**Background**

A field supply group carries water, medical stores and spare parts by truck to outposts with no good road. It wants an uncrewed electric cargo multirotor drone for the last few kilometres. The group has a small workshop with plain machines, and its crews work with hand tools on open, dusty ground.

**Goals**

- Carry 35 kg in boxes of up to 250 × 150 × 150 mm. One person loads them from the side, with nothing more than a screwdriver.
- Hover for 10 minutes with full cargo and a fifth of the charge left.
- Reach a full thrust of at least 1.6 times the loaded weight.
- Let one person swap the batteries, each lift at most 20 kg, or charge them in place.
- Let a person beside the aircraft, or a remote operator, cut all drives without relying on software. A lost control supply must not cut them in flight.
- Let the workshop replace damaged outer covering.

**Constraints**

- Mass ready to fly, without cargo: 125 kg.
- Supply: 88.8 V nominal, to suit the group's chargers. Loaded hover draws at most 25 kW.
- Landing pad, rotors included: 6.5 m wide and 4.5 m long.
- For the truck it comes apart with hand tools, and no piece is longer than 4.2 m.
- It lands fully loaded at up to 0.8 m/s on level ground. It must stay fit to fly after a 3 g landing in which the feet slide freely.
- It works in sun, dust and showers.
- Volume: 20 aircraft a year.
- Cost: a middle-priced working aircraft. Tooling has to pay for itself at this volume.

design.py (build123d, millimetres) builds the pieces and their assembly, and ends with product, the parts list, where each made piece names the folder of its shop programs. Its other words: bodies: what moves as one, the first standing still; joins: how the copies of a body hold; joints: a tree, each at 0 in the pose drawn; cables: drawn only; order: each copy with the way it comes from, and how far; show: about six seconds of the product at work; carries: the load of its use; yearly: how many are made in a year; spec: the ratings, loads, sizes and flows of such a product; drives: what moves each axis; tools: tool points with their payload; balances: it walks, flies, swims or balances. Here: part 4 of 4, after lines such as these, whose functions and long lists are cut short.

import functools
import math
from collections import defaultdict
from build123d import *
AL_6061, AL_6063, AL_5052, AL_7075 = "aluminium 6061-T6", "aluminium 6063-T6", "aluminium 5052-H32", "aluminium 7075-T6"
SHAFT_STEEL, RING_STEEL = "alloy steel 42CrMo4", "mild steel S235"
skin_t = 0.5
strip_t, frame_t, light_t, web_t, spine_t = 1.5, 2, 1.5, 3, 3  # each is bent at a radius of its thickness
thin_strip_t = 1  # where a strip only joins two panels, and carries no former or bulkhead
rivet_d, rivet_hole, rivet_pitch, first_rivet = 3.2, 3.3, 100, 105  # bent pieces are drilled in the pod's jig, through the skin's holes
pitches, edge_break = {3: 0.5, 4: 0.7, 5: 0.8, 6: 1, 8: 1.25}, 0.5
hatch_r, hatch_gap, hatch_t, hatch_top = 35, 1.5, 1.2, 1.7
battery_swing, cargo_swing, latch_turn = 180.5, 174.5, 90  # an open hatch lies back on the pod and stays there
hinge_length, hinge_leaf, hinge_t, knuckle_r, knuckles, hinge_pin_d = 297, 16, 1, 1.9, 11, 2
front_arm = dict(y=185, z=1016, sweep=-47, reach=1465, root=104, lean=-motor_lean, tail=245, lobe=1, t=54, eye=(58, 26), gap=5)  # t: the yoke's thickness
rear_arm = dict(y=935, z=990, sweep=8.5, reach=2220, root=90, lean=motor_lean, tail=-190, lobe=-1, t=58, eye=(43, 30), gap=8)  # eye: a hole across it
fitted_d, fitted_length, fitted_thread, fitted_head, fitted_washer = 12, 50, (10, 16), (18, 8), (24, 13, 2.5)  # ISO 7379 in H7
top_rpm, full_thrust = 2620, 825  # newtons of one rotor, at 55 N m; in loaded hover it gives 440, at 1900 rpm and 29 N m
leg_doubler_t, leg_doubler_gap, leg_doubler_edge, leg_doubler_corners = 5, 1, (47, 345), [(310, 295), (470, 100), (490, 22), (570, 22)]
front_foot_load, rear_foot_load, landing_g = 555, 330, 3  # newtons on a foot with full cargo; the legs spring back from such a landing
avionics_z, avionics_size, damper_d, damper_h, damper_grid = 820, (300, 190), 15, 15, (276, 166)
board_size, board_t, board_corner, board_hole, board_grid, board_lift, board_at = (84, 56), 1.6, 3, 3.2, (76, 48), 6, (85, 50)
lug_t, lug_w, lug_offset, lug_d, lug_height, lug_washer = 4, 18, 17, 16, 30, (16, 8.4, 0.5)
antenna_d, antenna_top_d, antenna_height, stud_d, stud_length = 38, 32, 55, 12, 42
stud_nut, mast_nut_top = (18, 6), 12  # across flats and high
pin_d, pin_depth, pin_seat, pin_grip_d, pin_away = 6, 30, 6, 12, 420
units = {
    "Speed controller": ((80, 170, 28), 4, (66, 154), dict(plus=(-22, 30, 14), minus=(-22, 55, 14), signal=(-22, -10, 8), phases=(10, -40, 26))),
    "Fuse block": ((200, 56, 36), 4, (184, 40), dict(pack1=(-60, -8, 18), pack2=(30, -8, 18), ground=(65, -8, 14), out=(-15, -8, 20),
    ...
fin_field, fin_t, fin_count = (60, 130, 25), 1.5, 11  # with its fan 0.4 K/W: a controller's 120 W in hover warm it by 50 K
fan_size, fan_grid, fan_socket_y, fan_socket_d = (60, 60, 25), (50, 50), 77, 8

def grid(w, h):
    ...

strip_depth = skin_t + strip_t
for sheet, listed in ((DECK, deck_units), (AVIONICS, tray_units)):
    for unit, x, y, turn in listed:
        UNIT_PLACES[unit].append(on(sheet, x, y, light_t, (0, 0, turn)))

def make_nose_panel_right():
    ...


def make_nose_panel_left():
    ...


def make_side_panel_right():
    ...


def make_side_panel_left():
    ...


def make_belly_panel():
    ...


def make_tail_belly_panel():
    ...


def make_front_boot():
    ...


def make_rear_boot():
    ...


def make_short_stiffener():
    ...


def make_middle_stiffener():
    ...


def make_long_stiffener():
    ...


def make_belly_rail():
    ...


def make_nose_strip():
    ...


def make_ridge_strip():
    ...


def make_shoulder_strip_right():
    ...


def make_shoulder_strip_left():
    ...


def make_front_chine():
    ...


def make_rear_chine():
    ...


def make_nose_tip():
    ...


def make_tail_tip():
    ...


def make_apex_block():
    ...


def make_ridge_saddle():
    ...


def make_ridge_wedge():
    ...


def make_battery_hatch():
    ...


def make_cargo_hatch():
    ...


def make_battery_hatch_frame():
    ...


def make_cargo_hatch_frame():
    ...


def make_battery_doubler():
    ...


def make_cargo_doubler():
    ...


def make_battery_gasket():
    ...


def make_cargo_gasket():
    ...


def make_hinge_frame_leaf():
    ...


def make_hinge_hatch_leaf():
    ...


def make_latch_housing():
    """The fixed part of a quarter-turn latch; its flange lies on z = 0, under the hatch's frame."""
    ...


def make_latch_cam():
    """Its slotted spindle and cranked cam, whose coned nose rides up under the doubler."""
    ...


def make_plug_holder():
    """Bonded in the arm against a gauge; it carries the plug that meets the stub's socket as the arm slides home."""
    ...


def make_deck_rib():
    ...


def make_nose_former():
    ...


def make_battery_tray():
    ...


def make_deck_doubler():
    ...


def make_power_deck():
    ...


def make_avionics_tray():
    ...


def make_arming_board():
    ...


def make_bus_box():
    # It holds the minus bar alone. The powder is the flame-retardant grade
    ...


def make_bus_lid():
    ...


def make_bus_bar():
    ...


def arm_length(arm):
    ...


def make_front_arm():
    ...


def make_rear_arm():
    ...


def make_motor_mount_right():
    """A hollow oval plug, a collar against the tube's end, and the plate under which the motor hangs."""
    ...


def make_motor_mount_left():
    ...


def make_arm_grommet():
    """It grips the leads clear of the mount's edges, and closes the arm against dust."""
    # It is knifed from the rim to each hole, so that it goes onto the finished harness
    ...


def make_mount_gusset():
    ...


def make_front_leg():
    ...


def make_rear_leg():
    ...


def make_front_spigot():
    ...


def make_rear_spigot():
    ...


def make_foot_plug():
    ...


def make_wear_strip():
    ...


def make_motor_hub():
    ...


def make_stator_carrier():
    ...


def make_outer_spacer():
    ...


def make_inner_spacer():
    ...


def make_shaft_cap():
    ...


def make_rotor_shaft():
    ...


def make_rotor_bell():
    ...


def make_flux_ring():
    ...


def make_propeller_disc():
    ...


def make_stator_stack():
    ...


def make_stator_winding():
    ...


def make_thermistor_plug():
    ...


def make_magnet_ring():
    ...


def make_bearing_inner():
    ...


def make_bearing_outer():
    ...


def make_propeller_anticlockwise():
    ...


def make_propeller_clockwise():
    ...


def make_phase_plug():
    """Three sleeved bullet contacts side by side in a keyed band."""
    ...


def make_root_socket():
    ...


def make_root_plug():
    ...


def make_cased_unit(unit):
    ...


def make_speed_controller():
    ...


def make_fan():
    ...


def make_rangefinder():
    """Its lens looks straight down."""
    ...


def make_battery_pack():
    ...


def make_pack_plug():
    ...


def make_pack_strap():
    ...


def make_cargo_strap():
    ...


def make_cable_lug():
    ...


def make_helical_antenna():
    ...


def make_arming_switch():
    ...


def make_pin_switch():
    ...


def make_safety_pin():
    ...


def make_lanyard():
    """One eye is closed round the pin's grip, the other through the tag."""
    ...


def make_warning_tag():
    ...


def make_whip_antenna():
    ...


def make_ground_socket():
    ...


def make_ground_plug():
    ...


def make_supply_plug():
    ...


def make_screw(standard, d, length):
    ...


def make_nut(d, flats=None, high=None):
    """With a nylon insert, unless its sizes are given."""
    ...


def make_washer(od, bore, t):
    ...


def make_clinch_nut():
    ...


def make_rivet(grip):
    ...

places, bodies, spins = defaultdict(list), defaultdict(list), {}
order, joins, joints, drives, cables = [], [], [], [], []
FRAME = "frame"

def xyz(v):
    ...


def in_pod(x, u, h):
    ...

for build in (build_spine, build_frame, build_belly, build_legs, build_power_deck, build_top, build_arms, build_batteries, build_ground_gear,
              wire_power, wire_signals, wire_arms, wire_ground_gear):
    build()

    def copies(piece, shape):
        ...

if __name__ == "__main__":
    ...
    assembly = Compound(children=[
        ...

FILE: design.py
        *copies("Button screw M4x6", make_screw("ISO7380", 4, 6)),  # Button screw M4x6
        *copies("Avionics tray", make_avionics_tray()),  # Avionics tray
        *copies("Standoff", make_washer(4.2, 3, board_lift + light_t)),  # Standoff
        *copies("Autopilot", make_cased_unit("Autopilot")),  # Autopilot
        *copies("Mission computer", make_cased_unit("Mission computer")),  # Mission computer
        *copies("Positioning receiver", make_cased_unit("Positioning receiver")),  # Positioning receiver
        *copies("Radio", make_cased_unit("Radio")),  # Radio
        *copies("Stop receiver", make_cased_unit("Stop receiver")),  # Stop receiver
        *copies("Stop battery", make_cased_unit("Stop battery")),  # Stop battery
        *copies("Button screw M3x8", make_screw("ISO7380", 3, 8)),  # Button screw M3x8
        *copies("Arming board", make_arming_board()),  # Arming board
        *copies("Button screw M3x6", make_screw("ISO7380", 3, 6)),  # Button screw M3x6
        *copies("Floor rivet", make_rivet(2 * light_t)),  # Floor rivet
        *copies("Floor tail rivet", make_rivet(light_t + web_t)),  # Floor tail rivet
        *copies("Cargo strap", make_cargo_strap()),  # Cargo strap
        *copies("Battery tray", make_battery_tray()),  # Battery tray
        *copies("Nose former", make_nose_former()),  # Nose former
        *copies("Tray rivet", make_rivet(2 * frame_t)),  # Tray rivet
        *copies("Tray tail rivet", make_rivet(frame_t + web_t)),  # Tray tail rivet
        *copies("Belly panel", make_belly_panel()),  # Belly panel
        *copies("Deck doubler", make_deck_doubler()),  # Deck doubler
        *copies("Belly rail", make_belly_rail()),  # Belly rail
        *copies("Clinch nut", make_clinch_nut()),  # Clinch nut
        *copies("Skin rivet", make_rivet(strip_depth)),  # Skin rivet
        *copies("Seam rivet", make_rivet(skin_t + thin_strip_t)),  # Seam rivet
        *copies("Whip antenna", make_whip_antenna()),  # Whip antenna
        *copies("Antenna nut M6", make_nut(6, 10, 3)),  # Antenna nut M6
        *copies("Bulkhead rivet", make_rivet(skin_t + web_t)),  # Bulkhead rivet
        *copies("Front foot rivet", make_rivet(skin_t + web_t)),  # Front foot rivet
        *copies("Tail belly panel", make_tail_belly_panel()),  # Tail belly panel
        *copies("Front chine", make_front_chine()),  # Front chine
        *copies("Rear chine", make_rear_chine()),  # Rear chine
        *copies("Shoulder rivet", make_rivet(strip_depth + web_t)),  # Shoulder rivet
        *copies("Former rivet", make_rivet(strip_depth + frame_t)),  # Former rivet
        *copies("Front spigot", make_front_spigot()),  # Front spigot
        *copies("Rear spigot", make_rear_spigot()),  # Rear spigot
        *copies("Cap screw M8x40", make_screw("ISO4762", 8, 40)),  # Cap screw M8x40
        *copies("Front leg", make_front_leg()),  # Front leg
        *copies("Foot plug", make_foot_plug()),  # Foot plug
        *copies("Wear strip", make_wear_strip()),  # Wear strip
        *copies("Button screw M4x8", make_screw("ISO7380", 4, 8)),  # Button screw M4x8
        *copies("Cap screw M5x40", make_screw("ISO4762", 5, 40)),  # Cap screw M5x40
        *copies("Lock nut M5", make_nut(5)),  # Lock nut M5
        *copies("Rear leg", make_rear_leg()),  # Rear leg
        *copies("Power deck", make_power_deck()),  # Power deck
        *copies("Speed controller", make_speed_controller()),  # Speed controller
        *copies("Deck rib", make_deck_rib()),  # Deck rib
        *copies("Fan", make_fan()),  # Fan
        *copies("Cap screw M3x30", make_screw("ISO4762", 3, 30)),  # Cap screw M3x30
        *copies("Feed fuse block", make_cased_unit("Feed fuse block")),  # Feed fuse block
        *copies("Charge relay", make_cased_unit("Charge relay")),  # Charge relay
        *copies("Fuse block", make_cased_unit("Fuse block")),  # Fuse block
        *copies("Contactor", make_cased_unit("Contactor")),  # Contactor
        *copies("Current sensor", make_cased_unit("Current sensor")),  # Current sensor
        *copies("Precharge unit", make_cased_unit("Precharge unit")),  # Precharge unit
        *copies("Converter 12 V", make_cased_unit("Converter 12 V")),  # Converter 12 V
        *copies("Converter 5 V", make_cased_unit("Converter 5 V")),  # Converter 5 V
        *copies("Rangefinder", make_rangefinder()),  # Rangefinder
        *copies("Bus box", make_bus_box()),  # Bus box
        *copies("Tapping screw 3.5x9.5", make_screw("TAPPING", 3.5, 9.5)),  # Tapping screw 3.5x9.5
        *copies("Bus bar", make_bus_bar()),  # Bus bar
        *copies("Tapping screw 3.5x16", make_screw("TAPPING", 3.5, 16)),  # Tapping screw 3.5x16
        *copies("Cable lug", make_cable_lug()),  # Cable lug
        *copies("Spring washer M8", make_washer(*lug_washer)),  # Spring washer M8
        *copies("Cap screw M8x16", make_screw("ISO4762", 8, 16)),  # Cap screw M8x16
        *copies("Bus lid", make_bus_lid()),  # Bus lid
        *copies("Battery pack", make_battery_pack()),  # Battery pack
        *copies("Pack strap", make_pack_strap()),  # Pack strap
        *copies("Pack plug", make_pack_plug()),  # Pack plug
        *copies("Shoulder strip right", make_shoulder_strip_right()),  # Shoulder strip right
        *copies("Shoulder strip left", make_shoulder_strip_left()),  # Shoulder strip left
        *copies("Side panel right", make_side_panel_right()),  # Side panel right
        *copies("Short stiffener", make_short_stiffener()),  # Short stiffener
        *copies("Middle stiffener", make_middle_stiffener()),  # Middle stiffener
        *copies("Long stiffener", make_long_stiffener()),  # Long stiffener
        *copies("Ground socket", make_ground_socket()),  # Ground socket
        *copies("Button screw M4x10", make_screw("ISO7380", 4, 10)),  # Button screw M4x10
        *copies("Lock nut M4", make_nut(4)),  # Lock nut M4
        *copies("Ridge strip", make_ridge_strip()),  # Ridge strip
        *copies("Ridge wedge", make_ridge_wedge()),  # Ridge wedge
        *copies("Apex block", make_apex_block()),  # Apex block
        *copies("Helical antenna", make_helical_antenna()),  # Helical antenna
        *copies("Antenna nut M12", make_nut(stud_d, *stud_nut)),  # Antenna nut M12
        *copies("Tail tip", make_tail_tip()),  # Tail tip
        *copies("Side panel left", make_side_panel_left()),  # Side panel left
        *copies("Cargo doubler", make_cargo_doubler()),  # Cargo doubler
        *copies("Cargo gasket", make_cargo_gasket()),  # Cargo gasket
        *copies("Cargo hatch", make_cargo_hatch()),  # Cargo hatch
        *copies("Hinge frame leaf", make_hinge_frame_leaf()),  # Hinge frame leaf
        *copies("Hinge hatch leaf", make_hinge_hatch_leaf()),  # Hinge hatch leaf
        *copies("Hinge frame rivet", make_rivet(strip_depth + hinge_t)),  # Hinge frame rivet
        *copies("Hinge hatch rivet", make_rivet(hatch_t + hinge_t)),  # Hinge hatch rivet
        *copies("Cargo hatch frame", make_cargo_hatch_frame()),  # Cargo hatch frame
        *copies("Hatch frame rivet", make_rivet(hatch_t + light_t + hinge_t)),  # Hatch frame rivet
        *copies("Latch housing", make_latch_housing()),  # Latch housing
        *copies("Latch cam", make_latch_cam()),  # Latch cam
        *copies("Ridge saddle", make_ridge_saddle()),  # Ridge saddle
        *copies("Arming switch", make_arming_switch()),  # Arming switch
        *copies("Pin switch", make_pin_switch()),  # Pin switch
        *copies("Nose tip", make_nose_tip()),  # Nose tip
        *copies("Nose panel left", make_nose_panel_left()),  # Nose panel left
        *copies("Nose strip", make_nose_strip()),  # Nose strip
        *copies("Nose panel right", make_nose_panel_right()),  # Nose panel right
        *copies("Battery doubler", make_battery_doubler()),  # Battery doubler
        *copies("Battery gasket", make_battery_gasket()),  # Battery gasket
        *copies("Battery hatch", make_battery_hatch()),  # Battery hatch
        *copies("Battery hatch frame", make_battery_hatch_frame()),  # Battery hatch frame
        *copies("Front arm", make_front_arm()),  # Front arm
        *copies("Front boot", make_front_boot()),  # Front boot
        *copies("Rear boot", make_rear_boot()),  # Rear boot
        *copies("Root socket", make_root_socket()),  # Root socket
        *copies("Root plug", make_root_plug()),  # Root plug
        *copies("Plug holder", make_plug_holder()),  # Plug holder
        *copies("Button screw M6x16", make_screw("ISO7380", 6, 16)),  # Button screw M6x16
        *copies("Motor mount right", make_motor_mount_right()),  # Motor mount right
        *copies("Arm grommet", make_arm_grommet()),  # Arm grommet
        *copies("Mount gusset", make_mount_gusset()),  # Mount gusset
        *copies("Button screw M5x10", make_screw("ISO7380", 5, 10)),  # Button screw M5x10
        *copies("Motor hub", make_motor_hub()),  # Motor hub
        *copies("Bearing outer ring", make_bearing_outer()),  # Bearing outer ring
        *copies("Bearing inner ring", make_bearing_inner()),  # Bearing inner ring
        *copies("Outer spacer", make_outer_spacer()),  # Outer spacer
        *copies("Inner spacer", make_inner_spacer()),  # Inner spacer
        *copies("Stator carrier", make_stator_carrier()),  # Stator carrier
        *copies("Cap screw M6x20", make_screw("ISO4762", 6, 20)),  # Cap screw M6x20
        *copies("Stator stack", make_stator_stack()),  # Stator stack
        *copies("Stator winding", make_stator_winding()),  # Stator winding
        *copies("Rotor bell", make_rotor_bell()),  # Rotor bell
        *copies("Rotor shaft", make_rotor_shaft()),  # Rotor shaft
        *copies("Button screw M5x16", make_screw("ISO7380", 5, 16)),  # Button screw M5x16
        *copies("Flux ring", make_flux_ring()),  # Flux ring
        *copies("Magnet ring", make_magnet_ring()),  # Magnet ring
        *copies("Shaft cap", make_shaft_cap()),  # Shaft cap
        *copies("Button screw M8x20", make_screw("ISO7380", 8, 20)),  # Button screw M8x20
        *copies("Cap screw M8x25", make_screw("ISO4762", 8, 25)),  # Cap screw M8x25
        *copies("Phase plug", make_phase_plug()),  # Phase plug
        *copies("Thermistor plug", make_thermistor_plug()),  # Thermistor plug
        *copies("Propeller clockwise", make_propeller_clockwise()),  # Propeller clockwise
        *copies("Propeller disc", make_propeller_disc()),  # Propeller disc
        *copies("Cap screw M6x50", make_screw("ISO4762", 6, 50)),  # Cap screw M6x50
        *copies("Motor mount left", make_motor_mount_left()),  # Motor mount left
        *copies("Propeller anticlockwise", make_propeller_anticlockwise()),  # Propeller anticlockwise
        *copies("Rear arm", make_rear_arm()),  # Rear arm
        *copies("Safety pin", make_safety_pin()),  # Safety pin
        *copies("Warning tag", make_warning_tag()),  # Warning tag
        *copies("Lanyard", make_lanyard()),  # Lanyard
        *copies("Ground plug", make_ground_plug()),  # Ground plug
        *copies("Supply plug", make_supply_plug()),  # Supply plug
    ])

PAINT, ARM_PAINT, BARE, TEAL, DARK = "#45474f paint", "#4a4a50 paint", "aluminium", "#174a5c anodised aluminium", "#1b1f24 anodised aluminium"


def made(material, finish, *names):
    return {name: {"folder": name.lower().replace(" ", "_"), "material": material, "finish": finish} for name in names}


def bought(what, finish, grams, material="ABS", **more):
    return {"bought": what, "finish": finish, "material": material, "grams": grams, **more}


def thread(male, d, pitch, point, z0, z1):
    return {"male": male, "d": d, "pitch": pitch, "from": [*point, z0], "to": [*point, z1]}


def unit(name, what, grams, finish="black plastic", more=()):
    _, screw, spacing, _ = units[name]
    return {name: bought(what, finish, grams, AL_6061, threads=[*[thread(False, screw, pitches[screw], p, 0, 9) for p in grid(*spacing)], *more])}


STUD = [thread(True, stud_d, 1, (0, 0), 0, -stud_length)]
FAN_THREADS = [thread(False, 3, pitches[3], p, -fin_field[2], 9 - fin_field[2]) for p in grid(*fan_grid)]
STANDARDS = {"Cap screw": "ISO4762", "Button screw": "ISO7380", "Tapping screw": "TAPPING", "Lock nut": "ISO10511"}
COATED, LOCKED = " black zinc flake", " with locking patch"
WITH_LOCK_NUTS = ("Cap screw M8x60", "Cap screw M5x40")
SCREWS = {name: COATED + LOCKED * (name not in WITH_LOCK_NUTS) for name in places if name.startswith(("Cap screw", "Button screw"))}
GRIPS = {"Skin rivet": strip_depth, "Bulkhead rivet": skin_t + web_t, "Shoulder rivet": strip_depth + web_t, "Former rivet": strip_depth + frame_t,
         "Floor rivet": 2 * light_t, "Floor tail rivet": light_t + web_t, "Tray rivet": 2 * frame_t, "Tray tail rivet": frame_t + web_t,
         "Hinge frame rivet": strip_depth + hinge_t, "Hinge hatch rivet": hatch_t + hinge_t, "Hatch frame rivet": hatch_t + light_t + hinge_t,
         "Seam rivet": skin_t + thin_strip_t, "Front foot rivet": skin_t + web_t, "Doubler rivet": web_t + leg_doubler_t}

# Those that carry the front legs and the packs are stainless, ISO 15983, and set wet on sealant
STAINLESS_RIVETS = ("Shoulder rivet", "Front foot rivet", "Doubler rivet", "Former rivet", "Tray rivet", "Tray tail rivet")
LATCH = "sealed quarter-turn cam latch, slotted, with stops and detents, for two rivets"
HINGE = "piano hinge 297 x 32, aluminium"
BEARING = "sealed ball bearing 6005-2RS C4, 25 x 47 x 12"
CARBON_TUBE = "high-modulus carbon oval tube 100 x 54 x 3, 200 GPa, with a glass ply inside, cut and drilled"
MOTOR_KIT = "frameless outrunner motor 258 x 25, 54 slots, 60 magnets, 36 rpm/V, 100 V 16 kW peak, with thermistor"

product = {
    "name": "Faceted cargo quadrotor",
    "yearly": 20,
    "pieces": {
        **made(AL_6061, PAINT, "Nose panel right", "Nose panel left", "Side panel right", "Side panel left", "Belly panel", "Tail belly panel",
               "Battery hatch", "Cargo hatch", "Battery doubler", "Cargo doubler", "Power deck"),
        **made(AL_5052, BARE, "Nose strip", "Ridge strip", "Shoulder strip right", "Shoulder strip left", "Front chine", "Rear chine",
               "Front bulkhead", "Rear bulkhead", "Mid bulkhead", "Spine plate right", "Spine plate left", "Cargo floor", "Nose former",
               "Battery tray", "Avionics tray", "Deck doubler", "Floor rib", "Cargo stop", "Deck rib", "Battery hatch frame", "Cargo hatch frame"),
        **made(AL_6061, BARE, "Hanger plate", "Spine tube", "Spine spacer", "Motor mount right", "Motor mount left", "Mount gusset",
               "Foot plug", "Wear strip", "Outer spacer", "Inner spacer", "Shaft cap", "Leg doubler"),
        **made(AL_7075, "clear anodised aluminium", "Front yoke", "Rear yoke", "Leg plate"),
        **made(AL_6063, BARE, "Short stiffener", "Middle stiffener", "Long stiffener"),
        **made(AL_6063, PAINT, "Belly rail"),
        **made(AL_6061, TEAL, "Motor hub", "Stator carrier"),
        **made(AL_6061, DARK, "Rotor bell", "Propeller disc"),
        **made(SHAFT_STEEL, "zinc steel", "Rotor shaft", "Front spigot", "Rear spigot", "Front leg", "Rear leg"),
        **made(RING_STEEL, "zinc steel", "Flux ring"),
        **made("PA12", "black plastic", "Nose tip", "Tail tip", "Apex block", "Ridge saddle", "Ridge wedge", "Cable hanger", "Bus box", "Plug holder"),
        **made("foam", "black rubber", "Battery gasket", "Cargo gasket"),
        **made("rubber EPDM", "black rubber", "Arm grommet"),
        **made("rubber EPDM", "dark grey rubber", "Front boot", "Rear boot"),
        **made("PC V0", "clear", "Bus lid"),
        **made("copper", "tin", "Bus bar"),
        **made("fabric", "#f07820 plastic", "Warning tag"),
        **made("FR4", "green plastic", "Arming board"),
        **{name: {"bought": name.replace(kind, standard) + SCREWS.get(name, "")}
           for kind, standard in STANDARDS.items() for name in places if name.startswith(kind)},
        **{name: {"bought": f"RIVET {rivet_d}x{grip:g}", "material": "stainless steel 304" if name in STAINLESS_RIVETS else AL_5052,
                  "finish": "#6a6c72 paint"} for name, grip in GRIPS.items()},
        "Antenna nut M6": {"bought": "ISO4035 M6x0.75" + LOCKED},
        "Antenna nut M12": {"bought": "ISO4035 M12x1" + LOCKED},
        "Clinch nut": {"bought": "CLINCH M4"},
        "Washer M12": {"bought": "ISO7089 M12"},
        "Spring washer M8": {"bought": "DIN137 M8"},
        "Shoulder screw": bought("shoulder screw ISO 7379 12 x 50, M10, zinc flake", "blackened steel", 68, SHAFT_STEEL,
                                 threads=[thread(True, fitted_thread[0], 1.5, (0, 0), -fitted_length, -fitted_length - fitted_thread[1])]),
        "Front arm": bought(f"{CARBON_TUBE}, {arm_length(front_arm)} long", ARM_PAINT, 1480, "carbon fibre"),
        "Rear arm": bought(f"{CARBON_TUBE}, {arm_length(rear_arm)} long", ARM_PAINT, 2360, "carbon fibre"),
        "Standoff": {"bought": f"STANDOFF M3x{board_lift + light_t:g}"},
        "Latch housing": bought(LATCH, "zinc steel", 7, "steel DC01"),
        "Latch cam": bought(LATCH, "blackened steel", 11, "mild steel S235"),
        "Bearing outer ring": bought(BEARING, "steel", 55, "bearing steel 100Cr6"),
        "Bearing inner ring": bought(BEARING, "steel", 25, "bearing steel 100Cr6"),
        "Stator stack": bought(MOTOR_KIT, "blackened steel", 1750, "electrical steel M270-35A"),
        "Stator winding": bought(MOTOR_KIT, "#b5452e paint", 1100, "copper"),
        "Magnet ring": bought(MOTOR_KIT, "blackened steel", 570, "mild steel S235"),
        "Propeller clockwise": bought("carbon propeller 1390 mm, three blades, clockwise", "#33343a plastic", 1250, "PA6-GF30"),
        "Propeller anticlockwise": bought("carbon propeller 1390 mm, three blades, anticlockwise", "#33343a plastic", 1250, "PA6-GF30"),
        "Phase plug": bought("keyed, latching three-pole bullet connector, 10 mm, 250 A", "#d0283c plastic", 90, "PA6 V0"),
        "Root socket": bought("keyed blind-mate socket, 3 x 250 A and 2 signal contacts, crimped, click-in", "black plastic", 60, "PA6 V0"),
        "Root plug": bought("keyed blind-mate plug, 3 x 250 A and 2 signal contacts, floating", "black plastic", 60, "PA6 V0"),
        "Thermistor plug": bought("sealed, keyed, latching two-pole signal plug", "black plastic", 1, "PA6 V0"),
        **unit("Speed controller", "potted speed controller 120 V 250 A, CAN, with heat sink, base gasket and 12 V fan outlet", 850, "black paint",
               FAN_THREADS),
        "Fan": bought("fan 60 x 25, 12 V 6 W, 60 m3/h, IP68, with finger guard", "black plastic", 110, "PBT-GF30 V0"),
        **unit("Fuse block", "sealed fuse block 125 V: 2 x 400 A, 100 A, 4 x 5 A", 380),
        **unit("Feed fuse block", "sealed fuse block 125 V: 4 x 200 A, M10 feed stud", 400),
        **unit("Charge relay", "sealed relay 120 A 125 V, coil 12 V 3 W", 170),
        **unit("Contactor", "sealed latching contactor 125 V 500 A, 900 A for 60 s, closing and opening coils 12 V 12 W that cut themselves off", 430),
        **unit("Current sensor", "Hall current sensor 800 A", 130),
        **unit("Precharge unit", "precharge relay 12 V with resistor 47 ohm 50 W", 90),
        **unit("Converter 12 V", "DC converter 60-120 V to 12 V, two outputs of 5 A, each with its own current limit", 120, "aluminium"),
        **unit("Converter 5 V", "DC converter 60-120 V to 5.3 V 10 A", 120, "aluminium"),
        **unit("Rangefinder", "laser rangefinder 100 m, 5 V 1 W", 50),
        **unit("Autopilot", "autopilot with inertial sensors and barometer, two supply inputs, 5.3 V 3 W", 110, "#e07a1c plastic"),
        **unit("Mission computer", "mission computer 12 V 15 W", 220, "aluminium"),
        **unit("Positioning receiver", "RTK satellite receiver 5 V 1 W", 30),
        **unit("Radio", "radio modem 5 V 2 W", 25),
        **unit("Stop receiver", "radio stop receiver 12 V 1 W, with its own 10 s reserve and a 12 V 2 A output", 70),
        **unit("Stop battery", "lithium backup battery 12 V 0.3 Ah, 2 A, with protection and charger for a 12 V supply", 50),
        "Battery pack": bought("lithium-ion pack 24S 88.8 V 35 Ah, with protection, thermistors, CAN, on-off button and paralleling switch",
                               "#2a2d33 plastic", 16500, "PC-ABS V0"),
        "Pack plug": bought("keyed, latching battery plug, 2 x 400 A and 4 signal contacts", "#e0b020 plastic", 90, "PA6 V0"),
        "Pack strap": bought("webbing strap 25 mm with cam buckle, 4 kN", "black plastic", 70, "fabric"),
        "Cargo strap": bought("webbing strap 25 mm with cam buckle, 4 kN", "#3c4430 plastic", 80, "fabric"),
        "Cable lug": bought("sleeved ring lug M8, 90 degrees, to 50 mm2", "copper", 30, "copper"),
        "Damper": bought("rubber bobbin mount 15 x 15, M4 inside at both ends", "black rubber", 8, "rubber NR",
                         threads=[thread(False, 4, 0.7, (0, 0), 0, 6.5), thread(False, 4, 0.7, (0, 0), damper_h, damper_h - 6.5)]),
        "Edge guard": bought("self-adhesive nylon edge guard, angle 15 x 15 x 1, cut to 130", "black plastic", 4, "PA6"),
        "Tail guard": bought("self-adhesive nylon edge guard, angle 15 x 15 x 1, cut to 50", "black plastic", 2, "PA6"),
        "Wire bush": bought("split nylon cable bush 23 x 25 x 30", "black plastic", 2, "PA6"),
        "Hinge frame leaf": bought(HINGE, PAINT, 24, AL_5052),
        "Hinge hatch leaf": bought(HINGE, PAINT, 14, AL_5052),
        "Helical antenna": bought("helical satellite antenna on M12 x 1 stud", "#55585e plastic", 45, "ASA", threads=STUD),
        "Arming switch": bought("sealed rotary change-over switch 12 V 3 A, M12 x 1 bush", "#2c2c80 plastic", 25, "PA6", threads=STUD),
        "Pin switch": bought("sealed pull-pin change-over switch 12 V 3 A, M12 x 1 bush", "aluminium", 25, AL_6061, threads=STUD),
        "Safety pin": bought("ball-lock pin 6 x 30 with T-handle", "black plastic", 30, "stainless steel 304"),
        "Lanyard": bought("coated wire lanyard 1.5 x 120 with two crimped eyes", "black plastic", 2, "stainless steel 304", flexible=True),
        "Whip antenna": bought("whip antenna 205 mm on M6 x 0.75 stud", "black plastic", 35, "TPE", threads=[thread(True, 6, 0.75, (0, 0), 0, -10)]),
        "Ground socket": bought("keyed, finger-safe panel socket, 2 x 120 A and 6 signal contacts, IP67 unmated", "black plastic", 80, "PA6 V0"),
        "Ground plug": bought("keyed, finger-safe plug, 2 x 120 A and 6 signal contacts, with pull loop", "black plastic", 110, "PA6 V0"),
        "Supply plug": bought("keyed, finger-safe charger plug, 2 x 120 A and 6 signal contacts", "dark grey plastic", 110, "PA6 V0"),
    },
    "bodies": {FRAME: bodies[FRAME], **bodies},
    "joins": joins,
    "joints": joints,
    "drives": drives,
    "tools": [{"on": "Cargo floor-1", "at": xyz(in_pod(0, 1950, 120)), "payload_kg": 35}],
    "carries": [{"on": ["Cargo floor-1"], "newtons": 345}],
    "balances": True,
    # Rails
    #   88.8 V (100.8 full): two 35 Ah packs, each through its 400 A fuse and 50 mm2 leads; 280 A in hover, 800 A peak. The contactor,
    #     the current sensor and 70 mm2 links lead to the feed fuses; the precharge unit bridges the contactor first.
    #     A pack is dead until its button is pressed, and joins the other only within 1 V of it: the buttons are the master switch.
    #     Each pack sends cell voltages, temperatures and warnings over CAN to the autopilot, which passes them to the charger.
    #     The ground socket is dead until the charger closes the charge relay; it charges through a 100 A fuse.
    #   12 V, 2 x 5 A: converter ahead of the contactor; one output for the arming board (2.2 A peak) and for charging the stop battery, one for the computer.
    #   5.3 V, 10 A, twice: two converters on their own fuses, either of which carries the autopilot with its receivers, radios,
    #     rangefinder and current sensor.
    # Each motor (210 A peak): its own 200 A fuse and 250 A controller on 25 mm2 leads, three 25 mm2 phases through root plug and phase
    #   plug, and a thermistor lead. The controllers brake electrically and need no encoder; each has a CAN lead and feeds its own fan.
    # Stop: the contactor latches, so no lost supply, plug or reset opens it in flight. It closes only with the arming switch on, the pin
    #   out, the ground plug out, the stop battery charged and the autopilot's enable. The switch, the pin and the stop receiver, which has its own antenna and
    #   reserve, each feed its opening coil past all software. Any of the three cuts all drives.
    #   All three draw on the stop battery, which the 12 V supply keeps charged through the arming board.
    "cables": cables,
    "order": order,
    "show": [{"move": {"safety pin": pin_away}, "seconds": 0.7},
             {"move": {rotor: 2160 * way for rotor, way in spins.items()}, "seconds": 3.8, "steady": True},
             {"move": {"cargo latch 1": latch_turn, "cargo latch 2": latch_turn}, "seconds": 0.5}, {"move": {"cargo hatch": cargo_swing}, "seconds": 1.2}],
    "spec": {"grams": 125000, "volts": 88.8, "watts": 25000,
             "loads": [{"on": f"Motor hub-{k}", "newtons": full_thrust, "way": [0, 0, 1]} for k in range(1, 5)]
             + [{"on": f"Foot plug-{k}", "newtons": landing_g * load, "way": [0, 0, 1]}
                for k, load in enumerate([front_foot_load] * 2 + [rear_foot_load] * 2, 1)]},
}
